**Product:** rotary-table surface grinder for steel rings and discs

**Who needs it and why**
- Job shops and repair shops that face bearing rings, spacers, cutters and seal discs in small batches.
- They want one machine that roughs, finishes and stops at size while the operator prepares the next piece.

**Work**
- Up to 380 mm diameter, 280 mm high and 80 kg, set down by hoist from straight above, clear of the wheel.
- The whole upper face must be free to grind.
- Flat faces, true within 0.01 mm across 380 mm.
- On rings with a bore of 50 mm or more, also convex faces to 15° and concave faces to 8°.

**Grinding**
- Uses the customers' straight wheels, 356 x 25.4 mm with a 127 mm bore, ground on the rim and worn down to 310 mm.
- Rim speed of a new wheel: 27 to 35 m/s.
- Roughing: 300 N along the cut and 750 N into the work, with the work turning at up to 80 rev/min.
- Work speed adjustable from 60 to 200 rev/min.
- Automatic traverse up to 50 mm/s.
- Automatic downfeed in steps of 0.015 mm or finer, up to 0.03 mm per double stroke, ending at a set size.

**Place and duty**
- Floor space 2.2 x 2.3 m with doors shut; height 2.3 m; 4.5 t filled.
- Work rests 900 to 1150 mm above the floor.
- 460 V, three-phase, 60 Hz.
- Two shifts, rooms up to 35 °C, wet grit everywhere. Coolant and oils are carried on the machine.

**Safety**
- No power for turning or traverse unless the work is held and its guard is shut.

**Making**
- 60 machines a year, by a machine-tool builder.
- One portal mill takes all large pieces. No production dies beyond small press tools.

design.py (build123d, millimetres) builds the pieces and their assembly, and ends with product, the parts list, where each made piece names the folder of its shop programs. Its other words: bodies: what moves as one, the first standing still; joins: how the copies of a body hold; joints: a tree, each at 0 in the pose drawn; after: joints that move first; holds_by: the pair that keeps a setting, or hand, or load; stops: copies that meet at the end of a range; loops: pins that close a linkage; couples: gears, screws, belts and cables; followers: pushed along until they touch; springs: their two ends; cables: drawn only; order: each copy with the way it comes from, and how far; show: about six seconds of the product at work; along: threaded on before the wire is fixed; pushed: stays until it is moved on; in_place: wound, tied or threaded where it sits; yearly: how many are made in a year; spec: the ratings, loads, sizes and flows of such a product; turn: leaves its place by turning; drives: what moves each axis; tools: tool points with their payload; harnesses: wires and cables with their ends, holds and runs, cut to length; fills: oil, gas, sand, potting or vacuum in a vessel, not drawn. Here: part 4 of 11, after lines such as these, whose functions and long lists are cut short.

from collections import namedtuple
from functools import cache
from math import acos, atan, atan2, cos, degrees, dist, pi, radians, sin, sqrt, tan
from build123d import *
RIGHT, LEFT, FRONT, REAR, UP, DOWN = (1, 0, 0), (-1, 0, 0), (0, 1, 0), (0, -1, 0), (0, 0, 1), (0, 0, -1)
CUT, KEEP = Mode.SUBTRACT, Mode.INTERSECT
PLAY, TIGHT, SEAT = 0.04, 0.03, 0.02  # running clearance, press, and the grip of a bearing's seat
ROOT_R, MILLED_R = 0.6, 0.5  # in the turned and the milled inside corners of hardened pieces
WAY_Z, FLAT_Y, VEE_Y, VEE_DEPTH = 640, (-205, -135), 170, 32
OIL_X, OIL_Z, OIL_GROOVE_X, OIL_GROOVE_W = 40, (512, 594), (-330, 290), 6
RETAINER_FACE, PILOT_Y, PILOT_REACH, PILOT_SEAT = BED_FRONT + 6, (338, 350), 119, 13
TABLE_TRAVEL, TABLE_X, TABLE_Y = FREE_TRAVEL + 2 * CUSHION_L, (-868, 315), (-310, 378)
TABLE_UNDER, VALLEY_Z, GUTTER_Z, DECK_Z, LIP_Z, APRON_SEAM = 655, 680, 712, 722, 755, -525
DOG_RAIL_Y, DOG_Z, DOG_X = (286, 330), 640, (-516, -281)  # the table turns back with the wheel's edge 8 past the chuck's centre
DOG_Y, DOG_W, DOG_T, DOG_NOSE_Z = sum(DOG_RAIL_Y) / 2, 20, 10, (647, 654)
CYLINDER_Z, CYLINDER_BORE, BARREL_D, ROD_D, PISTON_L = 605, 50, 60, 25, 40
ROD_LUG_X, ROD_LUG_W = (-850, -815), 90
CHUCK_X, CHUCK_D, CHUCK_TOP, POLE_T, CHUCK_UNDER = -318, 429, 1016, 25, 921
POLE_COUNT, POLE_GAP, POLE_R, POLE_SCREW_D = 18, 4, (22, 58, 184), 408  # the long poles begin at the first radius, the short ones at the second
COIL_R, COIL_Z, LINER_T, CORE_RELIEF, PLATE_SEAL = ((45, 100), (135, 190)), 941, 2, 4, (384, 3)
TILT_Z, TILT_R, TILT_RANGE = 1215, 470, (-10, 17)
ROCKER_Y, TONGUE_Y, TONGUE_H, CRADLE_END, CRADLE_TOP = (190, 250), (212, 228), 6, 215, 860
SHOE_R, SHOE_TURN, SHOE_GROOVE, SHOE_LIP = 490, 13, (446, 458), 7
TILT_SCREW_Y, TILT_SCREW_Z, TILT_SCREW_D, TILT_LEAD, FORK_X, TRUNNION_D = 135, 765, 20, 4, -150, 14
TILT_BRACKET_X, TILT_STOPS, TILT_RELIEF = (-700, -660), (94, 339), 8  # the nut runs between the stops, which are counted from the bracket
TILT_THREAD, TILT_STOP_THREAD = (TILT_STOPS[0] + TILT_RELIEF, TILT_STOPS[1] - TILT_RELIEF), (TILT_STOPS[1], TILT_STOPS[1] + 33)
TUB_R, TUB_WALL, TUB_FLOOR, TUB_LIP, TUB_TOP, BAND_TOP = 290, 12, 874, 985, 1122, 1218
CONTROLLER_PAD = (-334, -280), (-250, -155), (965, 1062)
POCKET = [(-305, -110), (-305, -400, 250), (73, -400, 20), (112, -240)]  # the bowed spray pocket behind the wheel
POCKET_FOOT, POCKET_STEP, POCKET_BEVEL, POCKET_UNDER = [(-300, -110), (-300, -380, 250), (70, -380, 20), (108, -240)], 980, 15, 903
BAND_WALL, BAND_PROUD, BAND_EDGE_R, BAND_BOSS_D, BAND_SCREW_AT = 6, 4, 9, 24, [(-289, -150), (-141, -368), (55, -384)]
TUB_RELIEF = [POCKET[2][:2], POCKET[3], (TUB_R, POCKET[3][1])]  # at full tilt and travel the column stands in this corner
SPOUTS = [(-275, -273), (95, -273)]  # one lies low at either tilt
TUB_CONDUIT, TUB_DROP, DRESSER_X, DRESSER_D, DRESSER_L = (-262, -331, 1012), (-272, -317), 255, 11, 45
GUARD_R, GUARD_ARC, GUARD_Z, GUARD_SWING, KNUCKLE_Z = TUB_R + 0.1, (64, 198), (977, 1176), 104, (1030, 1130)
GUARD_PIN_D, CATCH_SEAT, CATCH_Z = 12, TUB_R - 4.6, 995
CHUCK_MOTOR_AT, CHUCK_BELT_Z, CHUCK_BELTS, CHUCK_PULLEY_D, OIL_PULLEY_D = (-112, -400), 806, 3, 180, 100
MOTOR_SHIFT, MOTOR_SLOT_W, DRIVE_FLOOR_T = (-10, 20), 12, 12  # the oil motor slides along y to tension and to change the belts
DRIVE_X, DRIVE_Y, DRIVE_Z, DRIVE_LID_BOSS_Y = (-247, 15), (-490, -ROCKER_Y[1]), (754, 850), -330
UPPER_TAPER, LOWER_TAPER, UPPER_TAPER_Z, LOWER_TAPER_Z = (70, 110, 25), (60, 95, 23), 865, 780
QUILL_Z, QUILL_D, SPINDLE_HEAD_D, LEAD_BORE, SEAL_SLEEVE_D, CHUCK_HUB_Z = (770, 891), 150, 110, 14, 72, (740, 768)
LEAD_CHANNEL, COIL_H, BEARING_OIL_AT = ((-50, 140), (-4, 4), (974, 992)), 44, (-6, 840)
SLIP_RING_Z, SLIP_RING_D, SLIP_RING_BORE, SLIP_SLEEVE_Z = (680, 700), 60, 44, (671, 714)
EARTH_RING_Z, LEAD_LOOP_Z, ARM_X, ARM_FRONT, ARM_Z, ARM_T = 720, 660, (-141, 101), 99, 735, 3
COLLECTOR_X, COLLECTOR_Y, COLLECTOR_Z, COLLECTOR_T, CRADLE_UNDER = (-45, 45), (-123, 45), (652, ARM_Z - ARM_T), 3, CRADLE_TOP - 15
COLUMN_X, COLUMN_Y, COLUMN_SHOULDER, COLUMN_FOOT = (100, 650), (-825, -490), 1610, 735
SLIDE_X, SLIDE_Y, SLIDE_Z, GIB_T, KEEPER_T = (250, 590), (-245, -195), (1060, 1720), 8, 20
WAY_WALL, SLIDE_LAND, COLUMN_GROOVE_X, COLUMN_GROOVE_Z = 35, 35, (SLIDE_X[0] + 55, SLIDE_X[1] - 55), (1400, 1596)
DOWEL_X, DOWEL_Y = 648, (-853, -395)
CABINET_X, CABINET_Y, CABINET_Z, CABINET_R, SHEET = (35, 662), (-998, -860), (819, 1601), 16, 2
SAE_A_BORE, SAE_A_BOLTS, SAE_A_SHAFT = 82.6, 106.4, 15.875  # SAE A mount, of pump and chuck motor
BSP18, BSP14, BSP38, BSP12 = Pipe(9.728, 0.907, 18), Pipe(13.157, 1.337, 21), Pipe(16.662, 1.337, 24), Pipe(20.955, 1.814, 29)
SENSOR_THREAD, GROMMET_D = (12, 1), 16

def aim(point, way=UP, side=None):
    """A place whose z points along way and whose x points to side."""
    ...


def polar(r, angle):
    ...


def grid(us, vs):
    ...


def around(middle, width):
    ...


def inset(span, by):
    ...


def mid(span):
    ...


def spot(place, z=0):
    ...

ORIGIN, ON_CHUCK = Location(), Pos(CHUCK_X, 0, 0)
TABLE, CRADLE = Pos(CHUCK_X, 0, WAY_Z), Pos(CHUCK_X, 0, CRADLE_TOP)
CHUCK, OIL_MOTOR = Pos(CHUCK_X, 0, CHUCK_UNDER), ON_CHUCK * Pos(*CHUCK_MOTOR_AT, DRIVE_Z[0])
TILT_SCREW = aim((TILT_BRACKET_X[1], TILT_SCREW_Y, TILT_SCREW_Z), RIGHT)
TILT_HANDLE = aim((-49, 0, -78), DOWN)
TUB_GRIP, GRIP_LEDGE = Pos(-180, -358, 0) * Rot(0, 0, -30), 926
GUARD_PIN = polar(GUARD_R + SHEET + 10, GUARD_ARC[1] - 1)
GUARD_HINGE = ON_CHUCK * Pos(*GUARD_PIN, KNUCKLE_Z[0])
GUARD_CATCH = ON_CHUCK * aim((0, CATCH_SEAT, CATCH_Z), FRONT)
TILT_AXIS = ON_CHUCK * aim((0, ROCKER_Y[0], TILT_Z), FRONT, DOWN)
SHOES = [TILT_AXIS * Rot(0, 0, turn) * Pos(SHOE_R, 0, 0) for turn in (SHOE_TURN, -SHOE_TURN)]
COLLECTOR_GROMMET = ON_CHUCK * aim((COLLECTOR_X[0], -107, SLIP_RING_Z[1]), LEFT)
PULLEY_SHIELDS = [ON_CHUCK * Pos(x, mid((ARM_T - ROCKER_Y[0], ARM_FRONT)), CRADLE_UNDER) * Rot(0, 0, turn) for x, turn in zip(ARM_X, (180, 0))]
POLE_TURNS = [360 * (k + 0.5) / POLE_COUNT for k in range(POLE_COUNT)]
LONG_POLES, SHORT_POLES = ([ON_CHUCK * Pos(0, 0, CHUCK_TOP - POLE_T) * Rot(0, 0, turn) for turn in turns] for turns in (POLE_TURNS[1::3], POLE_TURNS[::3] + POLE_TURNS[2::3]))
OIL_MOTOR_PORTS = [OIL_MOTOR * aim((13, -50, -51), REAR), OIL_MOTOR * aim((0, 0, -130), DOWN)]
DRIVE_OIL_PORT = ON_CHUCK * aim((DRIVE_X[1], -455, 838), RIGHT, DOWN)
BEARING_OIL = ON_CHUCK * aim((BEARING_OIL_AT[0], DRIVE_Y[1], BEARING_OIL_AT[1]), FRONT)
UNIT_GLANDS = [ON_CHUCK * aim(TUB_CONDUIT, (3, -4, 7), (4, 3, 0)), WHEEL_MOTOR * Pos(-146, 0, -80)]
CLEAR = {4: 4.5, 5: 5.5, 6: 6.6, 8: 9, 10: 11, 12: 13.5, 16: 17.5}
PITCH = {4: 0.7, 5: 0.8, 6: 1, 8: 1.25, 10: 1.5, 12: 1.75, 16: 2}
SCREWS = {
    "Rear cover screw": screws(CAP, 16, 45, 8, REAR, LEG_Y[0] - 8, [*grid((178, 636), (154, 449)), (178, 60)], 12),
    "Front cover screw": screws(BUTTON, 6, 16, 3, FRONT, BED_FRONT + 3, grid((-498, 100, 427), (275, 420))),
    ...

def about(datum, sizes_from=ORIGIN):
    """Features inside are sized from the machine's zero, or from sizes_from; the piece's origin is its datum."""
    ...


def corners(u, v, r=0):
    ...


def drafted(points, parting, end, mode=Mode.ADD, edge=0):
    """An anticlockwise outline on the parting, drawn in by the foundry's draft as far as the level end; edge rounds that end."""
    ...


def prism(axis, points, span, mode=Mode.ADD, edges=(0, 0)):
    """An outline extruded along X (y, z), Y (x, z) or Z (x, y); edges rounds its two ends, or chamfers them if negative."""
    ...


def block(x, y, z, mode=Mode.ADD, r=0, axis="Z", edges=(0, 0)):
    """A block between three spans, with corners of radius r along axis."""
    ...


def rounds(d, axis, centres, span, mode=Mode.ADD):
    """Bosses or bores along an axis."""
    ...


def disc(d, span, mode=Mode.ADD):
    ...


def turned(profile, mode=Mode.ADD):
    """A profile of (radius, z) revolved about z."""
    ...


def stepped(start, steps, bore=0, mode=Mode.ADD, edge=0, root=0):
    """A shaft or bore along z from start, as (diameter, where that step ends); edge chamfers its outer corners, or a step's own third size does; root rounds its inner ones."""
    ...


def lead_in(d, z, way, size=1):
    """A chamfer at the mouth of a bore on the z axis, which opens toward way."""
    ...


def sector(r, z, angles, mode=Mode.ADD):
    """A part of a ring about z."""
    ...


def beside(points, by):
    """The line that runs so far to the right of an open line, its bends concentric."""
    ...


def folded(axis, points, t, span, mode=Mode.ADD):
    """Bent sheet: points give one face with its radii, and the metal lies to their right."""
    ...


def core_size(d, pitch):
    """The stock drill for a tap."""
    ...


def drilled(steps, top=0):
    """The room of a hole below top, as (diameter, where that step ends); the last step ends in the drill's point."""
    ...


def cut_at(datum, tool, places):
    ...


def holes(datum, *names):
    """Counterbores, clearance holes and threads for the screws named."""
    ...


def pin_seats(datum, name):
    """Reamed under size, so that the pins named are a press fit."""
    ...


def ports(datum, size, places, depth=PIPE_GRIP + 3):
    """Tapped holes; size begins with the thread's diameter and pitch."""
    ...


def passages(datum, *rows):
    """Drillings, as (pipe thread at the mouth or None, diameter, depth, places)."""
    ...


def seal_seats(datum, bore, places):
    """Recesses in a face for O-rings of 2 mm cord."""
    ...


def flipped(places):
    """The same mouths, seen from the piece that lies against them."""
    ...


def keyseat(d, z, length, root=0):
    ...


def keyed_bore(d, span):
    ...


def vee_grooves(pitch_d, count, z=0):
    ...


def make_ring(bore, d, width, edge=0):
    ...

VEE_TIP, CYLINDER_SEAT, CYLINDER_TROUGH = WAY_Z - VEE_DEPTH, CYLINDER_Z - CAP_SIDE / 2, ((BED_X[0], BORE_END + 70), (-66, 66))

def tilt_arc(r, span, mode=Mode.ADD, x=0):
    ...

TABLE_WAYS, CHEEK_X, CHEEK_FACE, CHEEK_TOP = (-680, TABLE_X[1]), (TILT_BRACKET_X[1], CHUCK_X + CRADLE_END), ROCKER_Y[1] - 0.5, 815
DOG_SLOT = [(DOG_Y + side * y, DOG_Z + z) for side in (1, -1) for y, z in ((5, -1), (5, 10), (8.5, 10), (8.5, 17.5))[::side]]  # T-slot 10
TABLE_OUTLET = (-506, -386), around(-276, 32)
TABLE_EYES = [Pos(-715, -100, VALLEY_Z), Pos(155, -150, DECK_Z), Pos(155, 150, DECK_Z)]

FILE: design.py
TONGUE_GROOVES = {-1: inset(TONGUE_Y, -0.5), 1: (TONGUE_Y[0] - 0.1, TONGUE_Y[1] - PLAY)}  # the shoes press the front tongue against its groove's flank
VALLEY_Y, KERB_Z, DRAIN_PORT_X = (-ROCKER_Y[0] - 2, ROCKER_Y[0]), VALLEY_Z + 12, (-640, -70)
TABLE_WINDOW = (CHUCK_X - 155, CHUCK_X + 215), (-128, 60)  # the collector swings in it
CHEEK_BOSS = (-555, 760)


def table_vee(rise=0, top=TABLE_UNDER):
    tip = VEE_TIP + PLAY + rise
    return [(VEE_Y + tip - top, top), (VEE_Y - 5, tip + 5), (VEE_Y + 5, tip + 5), (VEE_Y + top - tip, top)]

def table_casting(stock=0):
    y0, y1 = TABLE_Y
    with BuildPart() as piece:
        with about(TABLE):
            prism("X", [(y0, TABLE_UNDER), (DOG_RAIL_Y[0], TABLE_UNDER), *grid(DOG_RAIL_Y, (DOG_Z,)), (DOG_RAIL_Y[1], 698), (y1, 698), (y1, LIP_Z, 4), (255, LIP_Z, 4), (255, DECK_Z), (y0, DECK_Z, 4)], TABLE_X)
            block(TABLE_X, TABLE_Y, (600, 800), KEEP, 30)
            # Front gutter, valley under the cradle, and rear coolant channel with its outlet
            block(inset(TABLE_X, 12), (262, y1 - 12), (GUTTER_Z, LIP_Z + 1), CUT, 20, edges=(8, 0))
            block((TABLE_X[0] + 40, TABLE_X[1] - 40), (250, 270), (DECK_Z + 4, LIP_Z + 1), CUT)
            for start, floor in ((TABLE_X[0] + 12, VALLEY_Z), (TABLE_X[0] - 20, KERB_Z)):
                block((start, CHEEK_X[1] + 75), VALLEY_Y, (floor, LIP_Z), CUT, 12)
            block((-700, TABLE_X[1] - 20), (y0 + 8, -ROCKER_Y[1]), (675, LIP_Z), CUT, 10)
            block((-575, TABLE_X[1] - 40), (y0, y0 + 10), (688, LIP_Z), CUT)
            block(*[inset(span, -7) for span in TABLE_OUTLET], (625, 660), r=21)
            block(*TABLE_OUTLET, (620, 680), CUT, 14)
            block(*[inset(span, -10) for span in TABLE_WINDOW], (VALLEY_Z, KERB_Z), r=20)
            block(*TABLE_WINDOW, (TABLE_UNDER, KERB_Z), CUT, 10)
            for room in ((0, 145), (165, TABLE_X[1] - 25)):
                block(room, (-120, 110), (TABLE_UNDER, DECK_Z - 22), CUT, 15)
            # Ways
            block(TABLE_WAYS, FLAT_Y, (WAY_Z + PLAY, TABLE_UNDER))
            prism("X", table_vee(-1.5 * stock), TABLE_WAYS)
            # Cheeks with arc seats
            for side, inner in zip((-1, 1), VALLEY_Y):
                block(CHEEK_X, (inner, side * CHEEK_FACE), (VALLEY_Z, CHEEK_TOP))
            tilt_arc(TILT_R - stock, around(0, 2 * ROCKER_Y[1]), CUT, CHUCK_X)
            rounds(48, "Y", [CHEEK_BOSS], (CHEEK_FACE, CHEEK_FACE + 6))
            rounds(20, "Y", [CHEEK_BOSS], (CHEEK_FACE, CHEEK_FACE + 14))
            # The gutter drains into the valley, and the valley into the rear channel
            block(around(DRAIN_PORT_X[1], 40), (VALLEY_Y[1] - 1, 275), (GUTTER_Z, LIP_Z), CUT)
            for x in DRAIN_PORT_X:
                block(around(x, 32), (-ROCKER_Y[1] - 1, VALLEY_Y[0] + 1), (VALLEY_Z, VALLEY_Z + 30), CUT, 6, "Y")
            # Ridge and lug of the piston rod
            block((TABLE_X[0], -750), (-50, 50), (TABLE_UNDER + 5, 745), r=40, axis="X")
            block(ROD_LUG_X, around(0, ROD_LUG_W), (CYLINDER_Z - 25, TABLE_UNDER + 15), r=12, axis="X")
            prism("Y", [*grid(inset(ROD_LUG_X, -10), (TABLE_UNDER,)), *grid(ROD_LUG_X[::-1], (TABLE_UNDER - 10,))], around(0, ROD_LUG_W))
    return piece.part


def make_table():
    with BuildPart() as piece:
        add(table_casting())
        with about(TABLE):
            for side, groove in TONGUE_GROOVES.items():
                tilt_arc(TILT_R + TONGUE_H + 1, [side * y for y in groove], CUT, CHUCK_X)
            rounds(CLEAR[16], "X", [(0, CYLINDER_Z)], ROD_LUG_X, CUT)
            prism("X", DOG_SLOT, TABLE_X, CUT)
            # The clamp screws' holes are drilled through the gutter's wall; their key works in the open gutter
            rounds(22, "Y", [spot(place)[::2] for place in SHOES], (TABLE_Y[1] - 13, TABLE_Y[1]), CUT)
        holes(TABLE, "Apron screw", "End apron screw", "Rear apron screw", "Tilt bracket screw", "Shoe screw", "Wiper screw")
        ports(TABLE, (12, PITCH[12]), TABLE_EYES, 26)
    return piece.part


def way_wiper(points, under, t):
    """On the table's inner end"""
    with BuildPart() as piece:
        with about(TABLE):
            prism("X", [(points[0][0], TABLE_UNDER + 14, 3), *points, (points[-1][0], TABLE_UNDER + 14, 3)], (TABLE_X[1] + under, TABLE_X[1] + under + t))
        holes(TABLE, "Wiper screw")
    return piece.part


def make_flat_wiper():
    return way_wiper(grid(FLAT_Y, (WAY_Z - 0.3,)), 0, 4)


def make_flat_wiper_plate():
    return way_wiper(grid(FLAT_Y, (WAY_Z + 3,)), 4, SHEET)


def make_vee_wiper():
    return way_wiper(table_vee(-0.4), 0, 4)


def make_vee_wiper_plate():
    return way_wiper(table_vee(4), 4, SHEET)


DOG_REACH, DOG_WEB = PILOT_Y[1] + 2 - DOG_Y, (DOG_Y - PILOT_Y[0] + 2, DOG_RAIL_Y[0] - DOG_Y - 1)


def make_dog():
    """It hangs under the table's rail, with a tongue in the T-slot. Thrown right over, the pilot lever passes under the high nose"""
    reach, web, nose = DOG_REACH, DOG_WEB, [z - DOG_Z for z in DOG_NOSE_Z]
    with BuildPart() as piece:
        prism("X", [(reach, -DOG_T), (reach, 0), (4.8, 0), (4.8, 3), (-4.8, 3), (-4.8, 0), (web[1], 0, MILLED_R), (web[1], nose[1]), (-reach, nose[1]), (-reach, nose[0]),
                    (web[0], nose[0], MILLED_R), (web[0], -DOG_T)], around(0, DOG_W))
        block((-5, 5), (-5, 5), (0, 3), CUT)
        disc(CLEAR[8], (-DOG_T, 0), CUT)
    return piece.part


def make_dog_nut():
    with BuildPart() as piece:
        block((-9, 9), (-7.5, 7.5), (-16, -10))
        block((-9, 9), (-4.8, 4.8), (-10, -4))
        disc(8, (-16, -4), CUT)
    return piece.part


def make_front_apron(x, screw_name):
    with BuildPart() as piece:
        with about(TABLE):
            block(x, (TABLE_Y[1], TABLE_Y[1] + 3), (637, LIP_Z - 5), r=5, axis="Y")
        holes(TABLE, screw_name)
    return piece.part


def make_apron():
    return make_front_apron((APRON_SEAM + 1, TABLE_X[1]), "Apron screw")


def make_end_apron():
    return make_front_apron((TABLE_X[0], APRON_SEAM - 1), "End apron screw")


def make_rear_apron():
    y = (TABLE_Y[0] - 3, TABLE_Y[0])
    with BuildPart() as piece:
        with about(TABLE):
            block((TABLE_X[0], -577), y, (645, DECK_Z), r=5, axis="Y")
            block((-778, -718), y, (676, 692), CUT, 3, "Y")
        holes(TABLE, "Rear apron screw")
    return piece.part


def make_tilt_bracket():
    half = ((51, VALLEY_Z, 0), (51, VALLEY_Z + 15, 2), (24, VALLEY_Z + 15, 6.5), (24, TILT_SCREW_Z + 28, 20))
    with BuildPart() as piece:
        with about(TABLE):
            prism("X", [(TILT_SCREW_Y + side * y, z, r) for side in (1, -1) for y, z, r in half[::side]], TILT_BRACKET_X)
            rounds(16, "X", [(TILT_SCREW_Y, TILT_SCREW_Z)], TILT_BRACKET_X, CUT)
        holes(TABLE, "Tilt bracket screw")
    return piece.part


def make_tilt_screw():
    """Its shoulder stops the nut at the concave end of the tilt, and two nuts that are locked on its end at the convex one"""
    with BuildPart() as piece:
        stepped(-75, [(16 - PLAY, 0.05), (28, TILT_STOPS[0]), (14.5, TILT_THREAD[0]), (TILT_SCREW_D, TILT_THREAD[1], 2), (13, TILT_STOP_THREAD[0]), (16, TILT_STOP_THREAD[1])], edge=1)
        pin_seats(TILT_SCREW, "Tilt wheel pin")
    return piece.part


def make_tilt_nut():
    with BuildPart() as piece:
        block((-15, 15), (-15, 15), (-16, 16))
        rounds(TRUNNION_D - PLAY, "X", [(0, 0)], (-28, 28))
        disc(TILT_SCREW_D, (-16, 16), CUT)
    return piece.part


TILT_WHEEL_PARTING = -68


def tilt_handwheel_casting(stock=0):
    with BuildPart() as piece:
        turned([(0, stock - 40.05), (16, stock - 40.05), (16.8, -64, 3), (44, -64, 3), (46, -58, 3), (62.6, -58, 8), (63, TILT_WHEEL_PARTING), (62.6, -78, 8), (38, -78, 2), (34, -72, 3), (20, -72, 3), (16, -76, 2), (0, -76)])
    return piece.part


def make_tilt_handwheel():
    with BuildPart() as piece:
        add(tilt_handwheel_casting())
        disc(16, (-78, -40), CUT)
        ports(ORIGIN, (8, PITCH[8]), [TILT_HANDLE], 12)
        holes(TILT_SCREW, "Tilt wheel pin")
    return piece.part


def make_handle(d, length):
    with BuildPart() as piece:
        turned([(0, -10), (4, -10), (4, 0), (7, 0), (0.3 * d, 0.25 * length), (d / 2, 0.75 * length, length), (0.4 * d, length, 0.3 * d), (0, length)])
    return piece.part


SHOE_T, SHOE_RELIEF = 19, (TILT_R - SHOE_R - 2, 24)


def make_clamp_shoe():
    """A strap: its heel stands on the table's cheek, and its toe takes half the screw's pull to the rocker; its lip keeps the cradle down"""
    with BuildPart() as piece:
        block((SHOE_GROOVE[0] - SHOE_R - 3, SHOE_RELIEF[1] + 8), (-20, 20), (-SHOE_T, 0), r=3)
        block(SHOE_RELIEF, (-20, 20), (-1, 0), CUT)
        with Locations((-SHOE_R, 0, 0)):
            sector(inset(SHOE_GROOVE, PLAY), (0, SHOE_LIP), (-2, 2))
        disc(12, (-SHOE_T, 0), CUT)
    return piece.part


SCALE_TOP, SCALE_T, INDEX_TURNS = TILT_Z - TILT_R - 1, 1, (-10, 0, 10, 20)
SCALE_TICKS = [((TILT_R + 1) * tan(radians(angle)), 6 if angle else 12) for angle in range(-5, 6)]  # place and length


def make_tilt_scale():
    """One tick is a degree; the rocker has a mark at every ten."""
    with BuildPart() as piece:
        block((-48, 48), (0, 16), (0, SCALE_T), r=2)
        for x, length in SCALE_TICKS:
            block(around(x, 0.3), (0, length), (SCALE_T - 0.3, SCALE_T), CUT)
    return piece.part


# ---------------------------------------------------------------- Cradle, chuck and its drive

FORK_Y = [(TILT_SCREW_Y + side * 15.2, TILT_SCREW_Y + side * 28) for side in (-1, 1)]
FORK_Z, SHOE_ARC, INDEX_MARK, INDEX_DEPTH = (720, 802), (-42, 42), ((TILT_R - 11, TILT_R - 1), (-1, 1)), 0.5
ROCKER_HOLES = [(14, 12, 0, 766), (8, 3, -160, 814), (8, 3, -204, 814)]  # diameter, depth and place
QUILL_BORES = [(LOWER_TAPER[1] - SEAT, LOWER_TAPER_Z + LOWER_TAPER[2]), (87, UPPER_TAPER_Z - 5), (98, UPPER_TAPER_Z), (UPPER_TAPER[1] - 2 * SEAT, QUILL_Z[1])]
CRADLE_EYES = [CRADLE * Pos(-30, y, 0) for y in around(0, sum(ROCKER_Y))]


def cradle_casting(stock=0):
    width, plate = around(0, 2 * ROCKER_Y[1]), CRADLE_UNDER
    with BuildPart() as piece, about(CRADLE, ON_CHUCK):
        for side in (-1, 1):
            tilt_arc(TILT_R - PLAY + stock, [side * y for y in ROCKER_Y])
            tilt_arc(TILT_R + TONGUE_H + stock, [side * y for y in inset(TONGUE_Y, PLAY - stock)])
        block((-300, CRADLE_END), width, (700, CRADLE_TOP), KEEP)
        block((-235, CRADLE_END), inset(width, 30), (plate, CRADLE_TOP))
        block((CRADLE_END - 30, CRADLE_END), inset(width, 30), (826, plate))
        # Spindle housing and the rib that brings its oil
        stepped(QUILL_Z[0], [(122, 838), (QUILL_D, QUILL_Z[1])], 78)
        block(around(BEARING_OIL_AT[0], 18), (-ROCKER_Y[0] - 5, -55), (BEARING_OIL_AT[1] - 6.5, plate + 5), r=4, axis="Y")
        # Fork of the tilt nut, and the belts' window
        for cheek in FORK_Y:
            block(around(FORK_X, 44), cheek, (FORK_Z[0], plate + 10), r=8, axis="Y")
        block((-150, 35), (-ROCKER_Y[1], -ROCKER_Y[0]), around(CHUCK_BELT_Z, 50), CUT, 5, "Y")
    return piece.part


def make_cradle():
    with BuildPart() as piece:
        add(cradle_casting())
        with about(CRADLE, ON_CHUCK):
            stepped(QUILL_Z[0], QUILL_BORES, mode=CUT)
            block(around(FORK_X, TRUNNION_D), (FORK_Y[0][1], FORK_Y[1][1]), FORK_Z, CUT)
        with about(CRADLE, TILT_AXIS):
            sector(SHOE_GROOVE, (0, SHOE_LIP + 1), SHOE_ARC, CUT)
        for turn in INDEX_TURNS:
            with about(CRADLE, TILT_AXIS * Rot(0, 0, turn) * Pos(0, 0, ROCKER_Y[1] - ROCKER_Y[0])):
                block(*INDEX_MARK, (-INDEX_DEPTH, 0), CUT, 0.99)
        passages(CRADLE, (None, 5, ROCKER_Y[1] - 30, flipped([BEARING_OIL])))
        passages(CRADLE, *[(None, d, depth, [ON_CHUCK * aim((x, ROCKER_Y[1], z), FRONT)]) for d, depth, x, z in ROCKER_HOLES])
        holes(CRADLE, "Tub screw", "Drive housing screw", "Cable clip screw", "Arm flange screw", "Pulley shield screw")
        cut_at(CRADLE, drilled([(8, -40), (5, -70)]), [place * aim((0, 0, ROCKER_Y[0] - ROCKER_Y[1] - 5), DOWN) for place in SCREWS["Brush arm screw"].places])
        ports(CRADLE, (12, PITCH[12]), CRADLE_EYES, 20)
    return piece.part


def tub_casting():
    side, inner = ROCKER_Y[1], ROCKER_Y[1] - TUB_WALL
    pocket_floor, sky = POCKET_UNDER + TUB_WALL, TUB_TOP + 1
    back = POCKET[3][1]
    with BuildPart(mode=Mode.PRIVATE) as bowl:
        disc(2 * (TUB_R - TUB_WALL), (TUB_FLOOR, sky))
        prism("Z", [*beside(TUB_RELIEF, -TUB_WALL), (TUB_R, POCKET[2][1])], (TUB_FLOOR, sky), CUT)
    with BuildPart() as piece:
        with about(CRADLE, ON_CHUCK):
            prism("Y", [(-345, 975), (-345, 918), (-285, CRADLE_TOP), (-190, CRADLE_TOP), (-190, 975)], (160, side))
            block((-322, -190), (160 + TUB_WALL, side - 18), (CRADLE_TOP, 975 - TUB_WALL), CUT, 8)
            turned([(0, CRADLE_TOP), (TUB_R, CRADLE_TOP, 14), (TUB_R, TUB_TOP), (0, TUB_TOP)])
            prism("Z", [(-200, -side), (183, -side), (CRADLE_END, -205), (CRADLE_END, side), (-200, side)], (CRADLE_TOP, TUB_TOP))
            prism("Z", [*TUB_RELIEF, (TUB_R, POCKET[2][1])], (CRADLE_TOP, TUB_TOP), CUT)
            prism("Z", [*POCKET, (0, -110)], (POCKET_STEP - POCKET_BEVEL, TUB_TOP), edges=(-POCKET_BEVEL, 0))
            prism("Z", [*POCKET_FOOT, (0, -110)], (POCKET_UNDER, POCKET_STEP))
            block((-302, -215), (-312, -160), (POCKET_UNDER + 3, 992), r=18, edges=(0, 8))
            with Locations(TUB_GRIP):
                block((-66, 58), (-8, 60), (POCKET_UNDER - 4, GRIP_LEDGE), r=10, edges=(0, 5))
            block((-298, -150), (-295, -150), (CRADLE_TOP, 920), r=22)
            block(around(SPOUTS[1][0], 50), (-296, -150), (CRADLE_TOP, 924), r=22)
            block(*CONTROLLER_PAD, r=8, axis="X")
            block((CONTROLLER_PAD[0][0], POCKET[0][0]), inset(CONTROLLER_PAD[1], TUB_WALL), (CONTROLLER_PAD[2][0] + TUB_WALL, 1014), CUT, 8, "X")
            with Locations(ON_CHUCK.inverse() * UNIT_GLANDS[0]):
                disc(40, (-42, 0))
            rounds(44, "Z", [TUB_DROP], (POCKET_UNDER, 990))
            rounds(43, "Z", SPOUTS, (775, 880))
            # Bowl, spray pocket and sump
            add(bowl.part, mode=CUT)
            prism("Z", [(100, back + TUB_WALL), (184, back + TUB_WALL, 8), (CRADLE_END - TUB_WALL, -201, 8), (CRADLE_END - TUB_WALL, inner, 8), (100, inner)], (TUB_FLOOR, sky), CUT)
            for plan, floor in ((POCKET, POCKET_STEP + 4), (POCKET_FOOT, pocket_floor)):
                (x, _, _), *room = beside(plan, -TUB_WALL)
                prism("Z", [(x, -122), *room, (0, -122)], (floor, sky), CUT)
            block((POCKET[0][0] + TUB_WALL, -270), (-241, -164), around(1030, 24), CUT, 8, "X")  # seats the controller's screws
            block((-288, -162), (-286, -162), (TUB_FLOOR, POCKET_STEP - 2), CUT, 12)
            block(around(SPOUTS[1][0], 32), (-286, -162), (TUB_FLOOR, pocket_floor), CUT, 12)
            rounds(30, "Z", SPOUTS, (775, TUB_FLOOR + 6), CUT)
            # Low walls where the wheel passes and where the door closes
            block((-350, 300), (-110, inner), (TUB_LIP, sky), CUT)
            block((-350, 115), (0, 300), (TUB_LIP, sky), CUT)
            prism("Y", [(130, TUB_LIP), (300, TUB_LIP), (300, sky), (171, sky)], (-side, 0), CUT)
            block((100, 300), (0, 300), (1104, sky), CUT)
            sector((TUB_R, 360), (975, 990), (90, 170), CUT)
            # Lifting recess between the ledge and the step, and the bosses of the band's screws
            with Locations(TUB_GRIP):
                block((-62, 62), (26, 58), (POCKET_UNDER + 3, POCKET_STEP + 2), r=6)
                block((-50, 50), (-10, 46), (GRIP_LEDGE, POCKET_STEP - 8), CUT, 6, "Y")
            rounds(BAND_BOSS_D, "Z", BAND_SCREW_AT, (TUB_TOP - 30, TUB_TOP))
            # Collar round the spindle, and bosses for the dresser and the door's catch and pin
            disc(180, (CRADLE_TOP, CHUCK_UNDER - 4))
            disc(QUILL_D + 5, (CRADLE_TOP, CHUCK_UNDER), CUT)
            block((0, CRADLE_END + 15), (-70, -50), (CRADLE_TOP, CRADLE_TOP + 4), CUT)  # drains the well inside the collar
            block((DRESSER_X - 16, TUB_R - 6), (-18, 18), (TUB_FLOOR, TUB_LIP), r=8)
            block((-14, 14), (CATCH_SEAT - 14, CATCH_SEAT), (TUB_LIP - 15, CATCH_Z + 11), r=4, axis="Y")
            prism("Z", [(GUARD_PIN[0] - 13, GUARD_PIN[1] + 13, 12), (-305, -115), (-270, -115), (GUARD_PIN[0] + 16, GUARD_PIN[1] + 13, 6)], (930, KNUCKLE_Z[0]))
    return piece.part


def make_tub():
    with BuildPart() as piece:
        add(tub_casting())
        cut_at(CRADLE, Solid.make_cylinder(DRESSER_D / 2, DRESSER_L + 2), [ON_CHUCK * aim((DRESSER_X, 0, TUB_LIP), DOWN)])
        cut_at(CRADLE, Solid.make_cylinder((GUARD_PIN_D - SEAT) / 2, 31), flipped([GUARD_HINGE]))
        ports(CRADLE, (4, PITCH[4]), [GUARD_CATCH], 8)
        passages(CRADLE, (None, 16, 85, [ON_CHUCK * aim((*TUB_DROP, POCKET_UNDER), DOWN)]), (BSP12, core_size(*BSP12[:2]), 34, UNIT_GLANDS[:1]))
        cut_at(CRADLE, drilled([(5, -SHEET - TUB_WALL)]), SCREWS["Baffle screw"].places)
        passages(CRADLE, (None, 6, 8, [ON_CHUCK * aim((x, POCKET_FOOT[2][1], 926), REAR) for x in (-4, 24)]))
        holes(CRADLE, "Tub screw", "Band screw", "Corner plate screw", "Controller screw", "Guard switch screw", "Dresser screw")
    return piece.part


def top_band_casting():
    """A bowed wall with a round shoulder; its top covers the spray pocket."""
    with BuildPart() as piece, about(CRADLE, ON_CHUCK):
        for wall, mode in ((0, Mode.ADD), (BAND_WALL, CUT)):
            (x, y, _), *plan = beside(POCKET, BAND_PROUD - wall)
            prism("Z", [(x, y + 40), *plan, (0, y + 40)], (TUB_TOP, BAND_TOP - wall), mode, (0, BAND_EDGE_R - wall))
        rounds(BAND_BOSS_D + 4, "Z", BAND_SCREW_AT, (TUB_TOP, BAND_TOP - 3))
        disc(2 * TUB_R + 10, (TUB_TOP, BAND_TOP), CUT)
        block((-350, 300), (POCKET[0][1] - 20, 0), (TUB_TOP, BAND_TOP), CUT)
        block((0, 300), (-335, 0), (TUB_TOP, BAND_TOP), CUT)
        prism("Z", [(-145, -255), (0, -335), (0, -255)], (TUB_TOP, BAND_TOP), CUT)
    return piece.part


def make_top_band():
    with BuildPart() as piece:
        add(top_band_casting())
        holes(CRADLE, "Band screw")
    return piece.part


def make_front_baffle():
    face = ROCKER_Y[1] - TUB_WALL
    with BuildPart() as piece:
        with about(CRADLE, ON_CHUCK):
            block((105, CRADLE_END), (face - SHEET, face), (1075, 1184), r=4, axis="Y")
        holes(CRADLE, "Baffle screw")
    return piece.part


def make_corner_plate():
    with BuildPart() as piece:
        with about(CRADLE, ON_CHUCK):
            prism("Y", [(-345, 974, 4), (-345, 918), (-287, CRADLE_TOP + 2), (-214, CRADLE_TOP + 2), (-214, 974, 4)], (ROCKER_Y[1], ROCKER_Y[1] + 3))
        holes(CRADLE, "Corner plate screw")
    return piece.part


def make_chuck_guard():
    with BuildPart() as piece:
        with BuildSketch(Plane.XZ.rotated((0, 0, GUARD_ARC[0]))), Locations((GUARD_R, GUARD_Z[0] - CRADLE_TOP)):
            Rectangle(SHEET, GUARD_Z[1] - GUARD_Z[0], align=Align.MIN)
        revolve(axis=Axis.Z, revolution_arc=GUARD_ARC[1] - GUARD_ARC[0])
        with about(CRADLE, ON_CHUCK * Rot(0, 0, GUARD_ARC[1])):
            block(around(GUARD_R, 40), (-34, 5), (GUARD_Z[0], KNUCKLE_Z[0] + 2), CUT)
        holes(CRADLE, "Guard knob screw", "Guard magnet screw")
    return piece.part


def make_guard_switch():
    """Switch and magnet have the same case."""
    with BuildPart() as piece:
        block((-26, 26), (-8, 8), (0, 14), r=3)
        for d, span in ((CLEAR[4], (0, 5)), (9, (5, 14))):
            rounds(d, "Z", grid((-12, 12), (0,)), span, CUT)
    return piece.part


def make_guard_knuckle():
    with BuildPart() as piece:
        stepped(PLAY, [(20, KNUCKLE_Z[1] - KNUCKLE_Z[0])], GUARD_PIN_D + 0.1)
    return piece.part


def make_guard_catch():
    """A pot magnet keeps the door shut when the chuck is tilted"""
    with BuildPart() as piece:
        stepped(-6, [(4, 0), (16, 4.5)])
    return piece.part


def make_guard_knob():
    with BuildPart() as piece:
        disc(16, (0, 12))
        block((-11, 11), (-28, 28), (10, 21), r=10, edges=(2, 4))
        disc(6, (0, 13), CUT)
    return piece.part


def make_dresser():
    """A set screw holds it, so that it can be raised, turned to a fresh edge or changed."""
    tip, r = CHUCK_TOP - TUB_LIP, (DRESSER_D - PLAY) / 2
    with BuildPart() as piece:
        turned([(0, -DRESSER_L), (r, -DRESSER_L), (r, 0), (8, 0), (8, tip - 8), (0.5, tip), (0, tip)])
    return piece.part


def make_chuck_controller():
    x, y = (-485, -334), (-280, -135)
    with BuildPart() as piece:
        with about(CRADLE, ON_CHUCK):
            block(x, y, (960, 1200), r=8, axis="Y", edges=(4, 0))
            block(inset(x, 8), (y[1] - 4, y[1]), (968, 1192), CUT, 4, "Y")
            with Locations(aim((mid(x), y[1] - 4, 1125), FRONT)):
                stepped(0, [(100, 2), (48, 20)])
            rounds(20, "Y", grid(inset(x, 38), (1025,)), (y[1] - 4, y[1] + 8))
        holes(CRADLE, "Controller screw")
    return piece.part


CHUCK_THREAD, CHUCK_KEY_Z, CHUCK_KEY_L, TAB_SLOT_FLOOR = (EARTH_RING_Z + 7, CHUCK_HUB_Z[0] - 2), mid(CHUCK_HUB_Z) + 1, 22, 22.4


def make_chuck_spindle():
    """Hollow for the coils' leads"""
    with BuildPart() as piece:
        with about(CHUCK, ON_CHUCK):
            stepped(SLIP_SLEEVE_Z[0] - 1, [(30, CHUCK_THREAD[0]), (50, CHUCK_THREAD[1]), (47.7, CHUCK_HUB_Z[0] + 1), (55 - SEAT, CHUCK_HUB_Z[1] + 1), (LOWER_TAPER[0] + SEAT, LOWER_TAPER_Z + 26),
                                           (66, UPPER_TAPER_Z - 1), (UPPER_TAPER[0] + SEAT, UPPER_TAPER_Z + UPPER_TAPER[2]), (82, QUILL_Z[1] + 2, 0), (SPINDLE_HEAD_D - PLAY, CHUCK_UNDER + SPIGOT_H)], LEAD_BORE, edge=1)
            keyseat(55, CHUCK_KEY_Z, CHUCK_KEY_L)
            block((TAB_SLOT_FLOOR, 28), (-3, 3), (CHUCK_THREAD[0], CHUCK_KEY_Z), CUT)
        holes(CHUCK, "Chuck screw")
    return piece.part


def make_seal_sleeve():
    """Shrunk on under the lower bearing, so that no oil passes it"""
    return make_ring(LOWER_TAPER[0], SEAL_SLEEVE_D, LOWER_TAPER_Z - CHUCK_HUB_Z[1], 1)


def make_v_ring():
    r = SPINDLE_HEAD_D / 2 - 1.2
    with BuildPart() as piece:
        turned([(r, 3), (r + 2, 2.5), (r + 7, -0.2), (r + 7.5, 0.6), (r + 3.5, 3.5), (r + 7.5, 4), (r + 7.5, 9), (r, 9)])
    return piece.part


SPIGOT_H, POLE_WEB, POLE_CHAMFER, PLATE_SEAL_R, PLATE_SEAL_DEPTH = 6, 2, 2, (PLATE_SEAL[0] / 2, PLATE_SEAL[0] / 2 + 4), 2.3
CORE_SLOTS = [(turn - POLE_TURNS[0], (85, 150), 22) for turn in POLE_TURNS] + [(turn, (POLE_R[0] - 6, 60), 14) for turn in POLE_TURNS[1::3]]  # turn, radii, width


def make_chuck_body():
    """Centre and rim are one pole of the magnet, the ring between the coils the other; each is slotted where a finger of the other pole crosses it"""
    top = CHUCK_TOP - POLE_T
    with BuildPart() as piece:
        with about(CHUCK, ON_CHUCK):
            turned([(LEAD_BORE / 2, CHUCK_UNDER + SPIGOT_H), (SPINDLE_HEAD_D / 2, CHUCK_UNDER + SPIGOT_H), (SPINDLE_HEAD_D / 2, CHUCK_UNDER, -1), (CHUCK_D / 2, CHUCK_UNDER, -1), (CHUCK_D / 2, top), (LEAD_BORE / 2, top)])
            for r0, r1 in COIL_R:
                stepped(COIL_Z - LINER_T, [(2 * r1, top)], 2 * r0, CUT)
            block(*LEAD_CHANNEL, CUT, 3.99)
            turned(corners(PLATE_SEAL_R, (top - PLATE_SEAL_DEPTH, top)), CUT)
            for turn, radii, width in CORE_SLOTS:
                with Locations(Rot(0, 0, turn)):
                    block(radii, around(0, width), (top - CORE_RELIEF, top), CUT, 6)
        holes(CHUCK, "Chuck screw", "Pole plate screw")
    return piece.part


COIL_TURNS, COIL_WIRE, COIL_AMPS = 1500, 1, 1.8  # the two in series take 110 V DC, and 2.3 A while cold


def make_coil(k):
    return make_ring(2 * COIL_R[k][0] + 5, 2 * COIL_R[k][1] - 5, COIL_H)


def make_potting(k):
    """Resin round a coil; the leads' channel is dammed off."""
    r0, r1 = COIL_R[k]
    with BuildPart() as piece:
        stepped(0, [(2 * r1, CHUCK_TOP - POLE_T - COIL_Z - CORE_RELIEF)], 2 * r0)
        add(make_coil(k), mode=CUT)
        with Locations((0, 0, -COIL_Z)):
            block(*LEAD_CHANNEL, CUT, 3.99)
    return piece.part


def make_coil_liner(k):
    """Insulates a coil from the floor of its pocket"""
    return make_ring(*(2 * r for r in inset(COIL_R[k], 0.3)), LINER_T)


def make_inner_coil_liner():
    return make_coil_liner(0)


def make_outer_coil_liner():
    return make_coil_liner(1)


def make_inner_potting():
    return make_potting(0)


def make_outer_potting():
    return make_potting(1)


def make_inner_coil():
    return make_coil(0)


def make_outer_coil():
    return make_coil(1)


def pole_sides(long):
    """The middle lines of the gaps on either side of a pole that lies along x."""
    flank = [polar(r, 90 / POLE_COUNT) for r in POLE_R[1:]]
    side = [(POLE_R[0], flank[0][1])] * long + flank
    return side, [(x, -y) for x, y in side[::-1]]


def gap_along(*lines):
    with BuildSketch(mode=Mode.PRIVATE) as sketch:
        for a, b in (pair for line in lines for pair in zip(line, line[1:])):
            SlotCenterPoint(tuple(map(mid, zip(a, b))), b, POLE_GAP)
    return sketch.sketch


def make_pole_gap(long):
    """Resin round a pole; along its sides it goes right through the plate, and at each end it lies on a thin bridge."""
    left, right = pole_sides(long)
    with BuildPart() as piece:
        extrude(gap_along(left, right), POLE_WEB)
        extrude(gap_along(left + right + left[:1]).moved(Pos(0, 0, POLE_WEB)), POLE_T - POLE_WEB)
    return piece.part


def make_long_pole_gap():
    return make_pole_gap(True)


def make_short_pole_gap():
    return make_pole_gap(False)


def make_pole_plate():
    """Radial poles: the 18 inside the gaps stand on the body's middle ring, the 18 between them on its centre and rim."""
    under = CHUCK_TOP - POLE_T
    with BuildPart() as piece:
        with about(CHUCK, ON_CHUCK):
            turned([(0, under), (CHUCK_D / 2, under), (CHUCK_D / 2, CHUCK_TOP, -POLE_CHAMFER), (0, CHUCK_TOP)])
        cut_at(CHUCK, make_long_pole_gap().solid(), LONG_POLES)
        cut_at(CHUCK, make_short_pole_gap().solid(), SHORT_POLES)
        holes(CHUCK, "Pole plate screw")
    return piece.part


def make_chuck_pulley():
    """A bell round the lower bearing"""
    r, (z0, z1), (under, top) = CHUCK_PULLEY_D / 2 + 2.75, around(CHUCK_BELT_Z, 50), CHUCK_HUB_Z
    with BuildPart() as piece, about(CHUCK, ON_CHUCK):
        turned([(0, under), (42, under, -1), (42, 748, 2), (76, 748, 6), (76, z0 - 8), (r, z0), (r, z1, -0.5), (66, z1, -1), (66, top, 2), (0, top)])
        vee_grooves(CHUCK_PULLEY_D, CHUCK_BELTS, CHUCK_BELT_Z)
        keyed_bore(55, CHUCK_HUB_Z)
        lead_in(55, top, 1)
    return piece.part


SLEEVE_SLOT = ((17.5, 30), (-3, 3), (SLIP_SLEEVE_Z[0] - 7, SLIP_RING_Z[1] + 2))


def make_slip_sleeve():
    with BuildPart() as piece, about(CHUCK, ON_CHUCK):
        stepped(SLIP_SLEEVE_Z[0], [(SLIP_RING_BORE + 2 * TIGHT, SLIP_RING_Z[1] + 6), (52, SLIP_SLEEVE_Z[1])], 30 - 2 * TIGHT, edge=0.5)
        block(*SLEEVE_SLOT, CUT, 2.99, "X")  # for the upper ring's lead
    return piece.part


def make_slip_ring():
    with BuildPart() as piece:
        stepped(-6, [(SLIP_RING_D, 6)], SLIP_RING_BORE, edge=0.5)
    return piece.part


def make_earth_ring():
    """Pressed on the bare spindle, it earths the chuck through the third brush"""
    with BuildPart() as piece:
        stepped(-6, [(SLIP_RING_D, 6)], 30 - 2 * TIGHT, edge=0.5)
    return piece.part


def make_brush_arm():
    """A tray under the chuck pulley: the floor of the belts' guard and the roof of the collector"""
    rear = ARM_T - ROCKER_Y[0]
    with BuildPart() as piece:
        with about(CRADLE, ON_CHUCK):
            folded("X", [(rear, 779), (rear, ARM_Z, ARM_T), (ARM_FRONT, ARM_Z, ARM_T), (ARM_FRONT, CRADLE_UNDER, 2 * ARM_T), (ARM_FRONT + 26, CRADLE_UNDER)], ARM_T, ARM_X)
            block((ARM_X[0], FORK_X + 26), (ARM_FRONT, ARM_FRONT + 26), (CRADLE_UNDER - 8, CRADLE_UNDER), CUT)
            disc(74, (COLLECTOR_Z[1], ARM_Z), CUT)
        holes(CRADLE, "Brush arm screw", "Arm flange screw", "Brush holder screw")
    return piece.part


def make_pulley_shield():
    """One closes each end of the tray"""
    with BuildPart() as piece:
        folded("Y", [(0, COLLECTOR_Z[1] - CRADLE_UNDER), (0, 0, 2 * SHEET), (25, 0)], SHEET, around(0, ARM_FRONT + ROCKER_Y[0] - ARM_T))
        holes(PULLEY_SHIELDS[0], "Pulley shield screw")
    return piece.part


def collector_outline(by, span, mode=Mode.ADD):
    (y0, y1), (z0, z1) = inset(COLLECTOR_Y, by), COLLECTOR_Z
    prism("X", [(y0, z1), (y0, z0 + by, 8 - by), (y1, z0 + by, 8 - by), (y1, z1)], span, mode)


def make_collector_end():
    span = (COLLECTOR_X[0] - ARM_T, COLLECTOR_X[0])
    with BuildPart() as piece, about(CRADLE, ON_CHUCK):
        collector_outline(0, span)
        rounds(GROMMET_D, "X", [spot(COLLECTOR_GROMMET)[1:]], span, CUT)
    return piece.part

def make_collector_cover():
    """A steel trough that shuts rings and brushes in, and is drawn off sideways"""
    span = (COLLECTOR_X[0], COLLECTOR_X[1] - COLLECTOR_T)
    with BuildPart() as piece, about(CRADLE, ON_CHUCK):
        collector_outline(0, span)
        collector_outline(COLLECTOR_T, span, CUT)
    return piece.part


def make_collector_cap():
    with BuildPart() as piece:
        with about(CRADLE, ON_CHUCK):
            collector_outline(0, (COLLECTOR_X[1] - COLLECTOR_T, COLLECTOR_X[1]))
        holes(CRADLE, "Collector screw")
    return piece.part


def make_brush_holder():
    with BuildPart() as piece:
        with about(CRADLE, ON_CHUCK):
            block((-20, COLLECTOR_X[1] - COLLECTOR_T), (-70, -38), (SLIP_RING_Z[0] - 11, COLLECTOR_Z[1]))
            rounds(12 - 2 * TIGHT, "Y", grid((0,), (*SLIP_RING_Z, EARTH_RING_Z)), (-70, -38), CUT)
        holes(CRADLE, "Brush holder screw", "Collector screw")
    return piece.part


def make_brush():
    with BuildPart() as piece:
        block((-3, 3), (-3, 3), (0, 6))
        stepped(6, [(12, 40), (15, 46)])
    return piece.part


CLIP_EYE, CLIP_BORE = (0, -11, 4), 6


def make_cable_clip():
    with BuildPart() as piece:
        block((-6, 6), (CLIP_EYE[1], 6), (0, 1))
        rounds(CLIP_BORE + 2, "X", [CLIP_EYE[1:]], (-6, 6))
        rounds(CLIP_BORE, "X", [CLIP_EYE[1:]], (-6, 6), CUT)
        disc(CLEAR[5], (0, 1), CUT)
    return piece.part


DRIVE_PARTING, DRIVE_ROOM, DRIVE_LUG_X = DRIVE_Z[0] + 13, (inset(DRIVE_X, 10), inset(DRIVE_Y, 10)), (DRIVE_X[1] + 12, 72)
MOTOR_WAY = [CHUCK_MOTOR_AT[1] + shift for shift in MOTOR_SHIFT]
MOTOR_SLOT_X, MOTOR_SLOT_Y = around(CHUCK_MOTOR_AT[0], SAE_A_BOLTS), inset(MOTOR_WAY, -9)
DRIVE_RIB_X, DRIVE_RIB_Z = -16, CHUCK_BELT_Z + 26
DRIVE_WINDOW = [(-150, DRIVE_Z[1] + 20), (-150, CHUCK_BELT_Z - 25, 4.5), (9, CHUCK_BELT_Z - 25, 4.5), (9, DRIVE_RIB_Z, 4.5), (DRIVE_RIB_X, DRIVE_RIB_Z), (DRIVE_RIB_X, DRIVE_Z[1] + 20)]


def drive_housing_casting(stock=0):
    (x0, x1), (y0, y1), (z0, z1) = DRIVE_X, DRIVE_Y, inset(DRIVE_Z, -stock)
    plan = [(x0, y0, 10), (x1, y0, 10), (x1, y1 - 14, 5), (DRIVE_LUG_X[1], y1 - 14, 5), (DRIVE_LUG_X[1], y1 + 5, 5), (x0, y1 + 5, 10)]
    (u0, u1), (v0, v1), floor, boss = *DRIVE_ROOM, DRIVE_Z[0] + DRIVE_FLOOR_T, DRIVE_LID_BOSS_Y
    room = [(u0, v0 + 18, 6), (u0 + 18, v0, 6), (DRIVE_RIB_X, v0, 6), (DRIVE_RIB_X, v1, 6), (u0, v1, 6),
            (u0, boss + 18, 6), (u0 + 10, boss + 8, 6), (u0 + 10, boss - 8, 6), (u0, boss - 18, 6)]
    with BuildPart() as piece, about(CRADLE, ON_CHUCK):
        for end in (z0, z1):
            drafted(plan, DRIVE_PARTING, end)
        prism("Z", room, (floor, z1), CUT, (4, 0))
        # The belts pass under a rib that carries the bearings' oil
        block((DRIVE_RIB_X - 14, u1), (spot(DRIVE_OIL_PORT)[1] + 15, v1 - 2), (floor + 5, DRIVE_RIB_Z), CUT, 4.5, "X", (0, 3))
    return piece.part


def make_drive_housing():
    with BuildPart() as piece:
        add(drive_housing_casting())
        with about(CRADLE, ON_CHUCK):
            block((DRIVE_X[0], 80), (DRIVE_Y[1], DRIVE_Y[1] + 10), DRIVE_Z, CUT)
            block((DRIVE_LUG_X[0], 80), (DRIVE_Y[1] - 30, DRIVE_Y[1] - 10), DRIVE_Z, CUT)
            prism("Y", DRIVE_WINDOW, (DRIVE_Y[1] - 17, DRIVE_Y[1]), CUT)
            for x, width, ends in ((CHUCK_MOTOR_AT[0], SAE_A_BORE, MOTOR_WAY), *((x, MOTOR_SLOT_W, MOTOR_SLOT_Y) for x in MOTOR_SLOT_X)):
                block(around(x, width), inset(ends, -width / 2), DRIVE_Z, CUT, width / 2 - 0.01)
        passages(CRADLE, (BSP38, 8, 23, [DRIVE_OIL_PORT]), (None, 5, DRIVE_Y[1] - spot(DRIVE_OIL_PORT)[1], [BEARING_OIL]))
        seal_seats(CRADLE, 8, [BEARING_OIL])
        holes(CRADLE, "Drive housing screw", "Drive lid screw", "Motor skirt screw")
    return piece.part


def drive_lid_casting(stock=0):
    with BuildPart() as piece, about(CRADLE, ON_CHUCK):
        drafted(corners(inset(DRIVE_X, 2), inset(DRIVE_Y, 2), 8), DRIVE_Z[1] - stock, DRIVE_Z[1] + 9, edge=4)
    return piece.part


def make_drive_lid():
    with BuildPart() as piece:
        add(drive_lid_casting())
        holes(CRADLE, "Drive lid screw")
    return piece.part


def make_motor_skirt():
    (x0, x1), y = DRIVE_X, DRIVE_Y[0]
    with BuildPart() as piece:
        with about(CRADLE, ON_CHUCK):
            folded("Z", [(x0, -322), (x0, y, 10), (x1, y, 10), (x1, -322)], SHEET, (632, DRIVE_Z[0] + 13))
        with about(CRADLE, OIL_MOTOR_PORTS[0]):
            disc(38, (0, 60), CUT)
        holes(CRADLE, "Motor skirt screw")
    return piece.part


def make_oil_motor():
    with BuildPart() as piece:
        stepped(-130, [(84, 0), (82.55, 6)])
        prism("Z", [(-82, 0, 14), (0, -56, 44), (82, 0, 14), (0, 56, 44)], (-14, 0))
        block((-30, 30), (-50, 0), (-75, -28))
        disc(25.1, (-40, 6), CUT)
        ports(OIL_MOTOR, BSP12, OIL_MOTOR_PORTS)
        holes(OIL_MOTOR, "Oil motor screw")
    return piece.part


def make_motor_nut():
    with BuildPart() as piece:
        block((-9, 9), (-9, 9), (0, 7))
        block(around(0, MOTOR_SLOT_W - 0.4), (-9, 9), (-7, 0))
        disc(10, (-7, 7), CUT)
    return piece.part


def make_oil_motor_shaft():
    with BuildPart() as piece:
        disc(25, (-39.9, 60))
        keyseat(25, 40, 32)
    return piece.part


def make_oil_motor_pulley():
    z = CHUCK_BELT_Z - DRIVE_Z[0]
    with BuildPart() as piece:
        stepped(14, [(46, z - 25), (OIL_PULLEY_D + 5.5, z + 25)], 25, edge=0.5)
        vee_grooves(OIL_PULLEY_D, CHUCK_BELTS, z)
        keyed_bore(25, (0, z + 25))
        holes(OIL_MOTOR, "Oil pulley screw")
    return piece.part


# ---------------------------------------------------------------- Column

COLUMN_EYES = [Pos(x, -570, COLUMN_SHOULDER) for x in (260, 490)]  # under the cap
DOWEL_SLOT = around(DOWEL_X, 12), around(DOWEL_Y[0], 15)  # the rear dowel only keeps the column from turning
COLUMN_GROOVES = [(around(x, OIL_GROOVE_W), COLUMN_GROOVE_Z) for x in COLUMN_GROOVE_X]
COLUMN_GROOVES += [(sorted(x), around(COLUMN_GROOVE_Z[1] - 16, OIL_GROOVE_W)) for x in zip(inset(SLIDE_X, 2), inset(COLUMN_GROOVE_X, 2))]  # spurs to gibs and keepers
GIB_NUTS = [place * Pos(0, 0, -16) for place in SCREWS["Gib screw"].places]
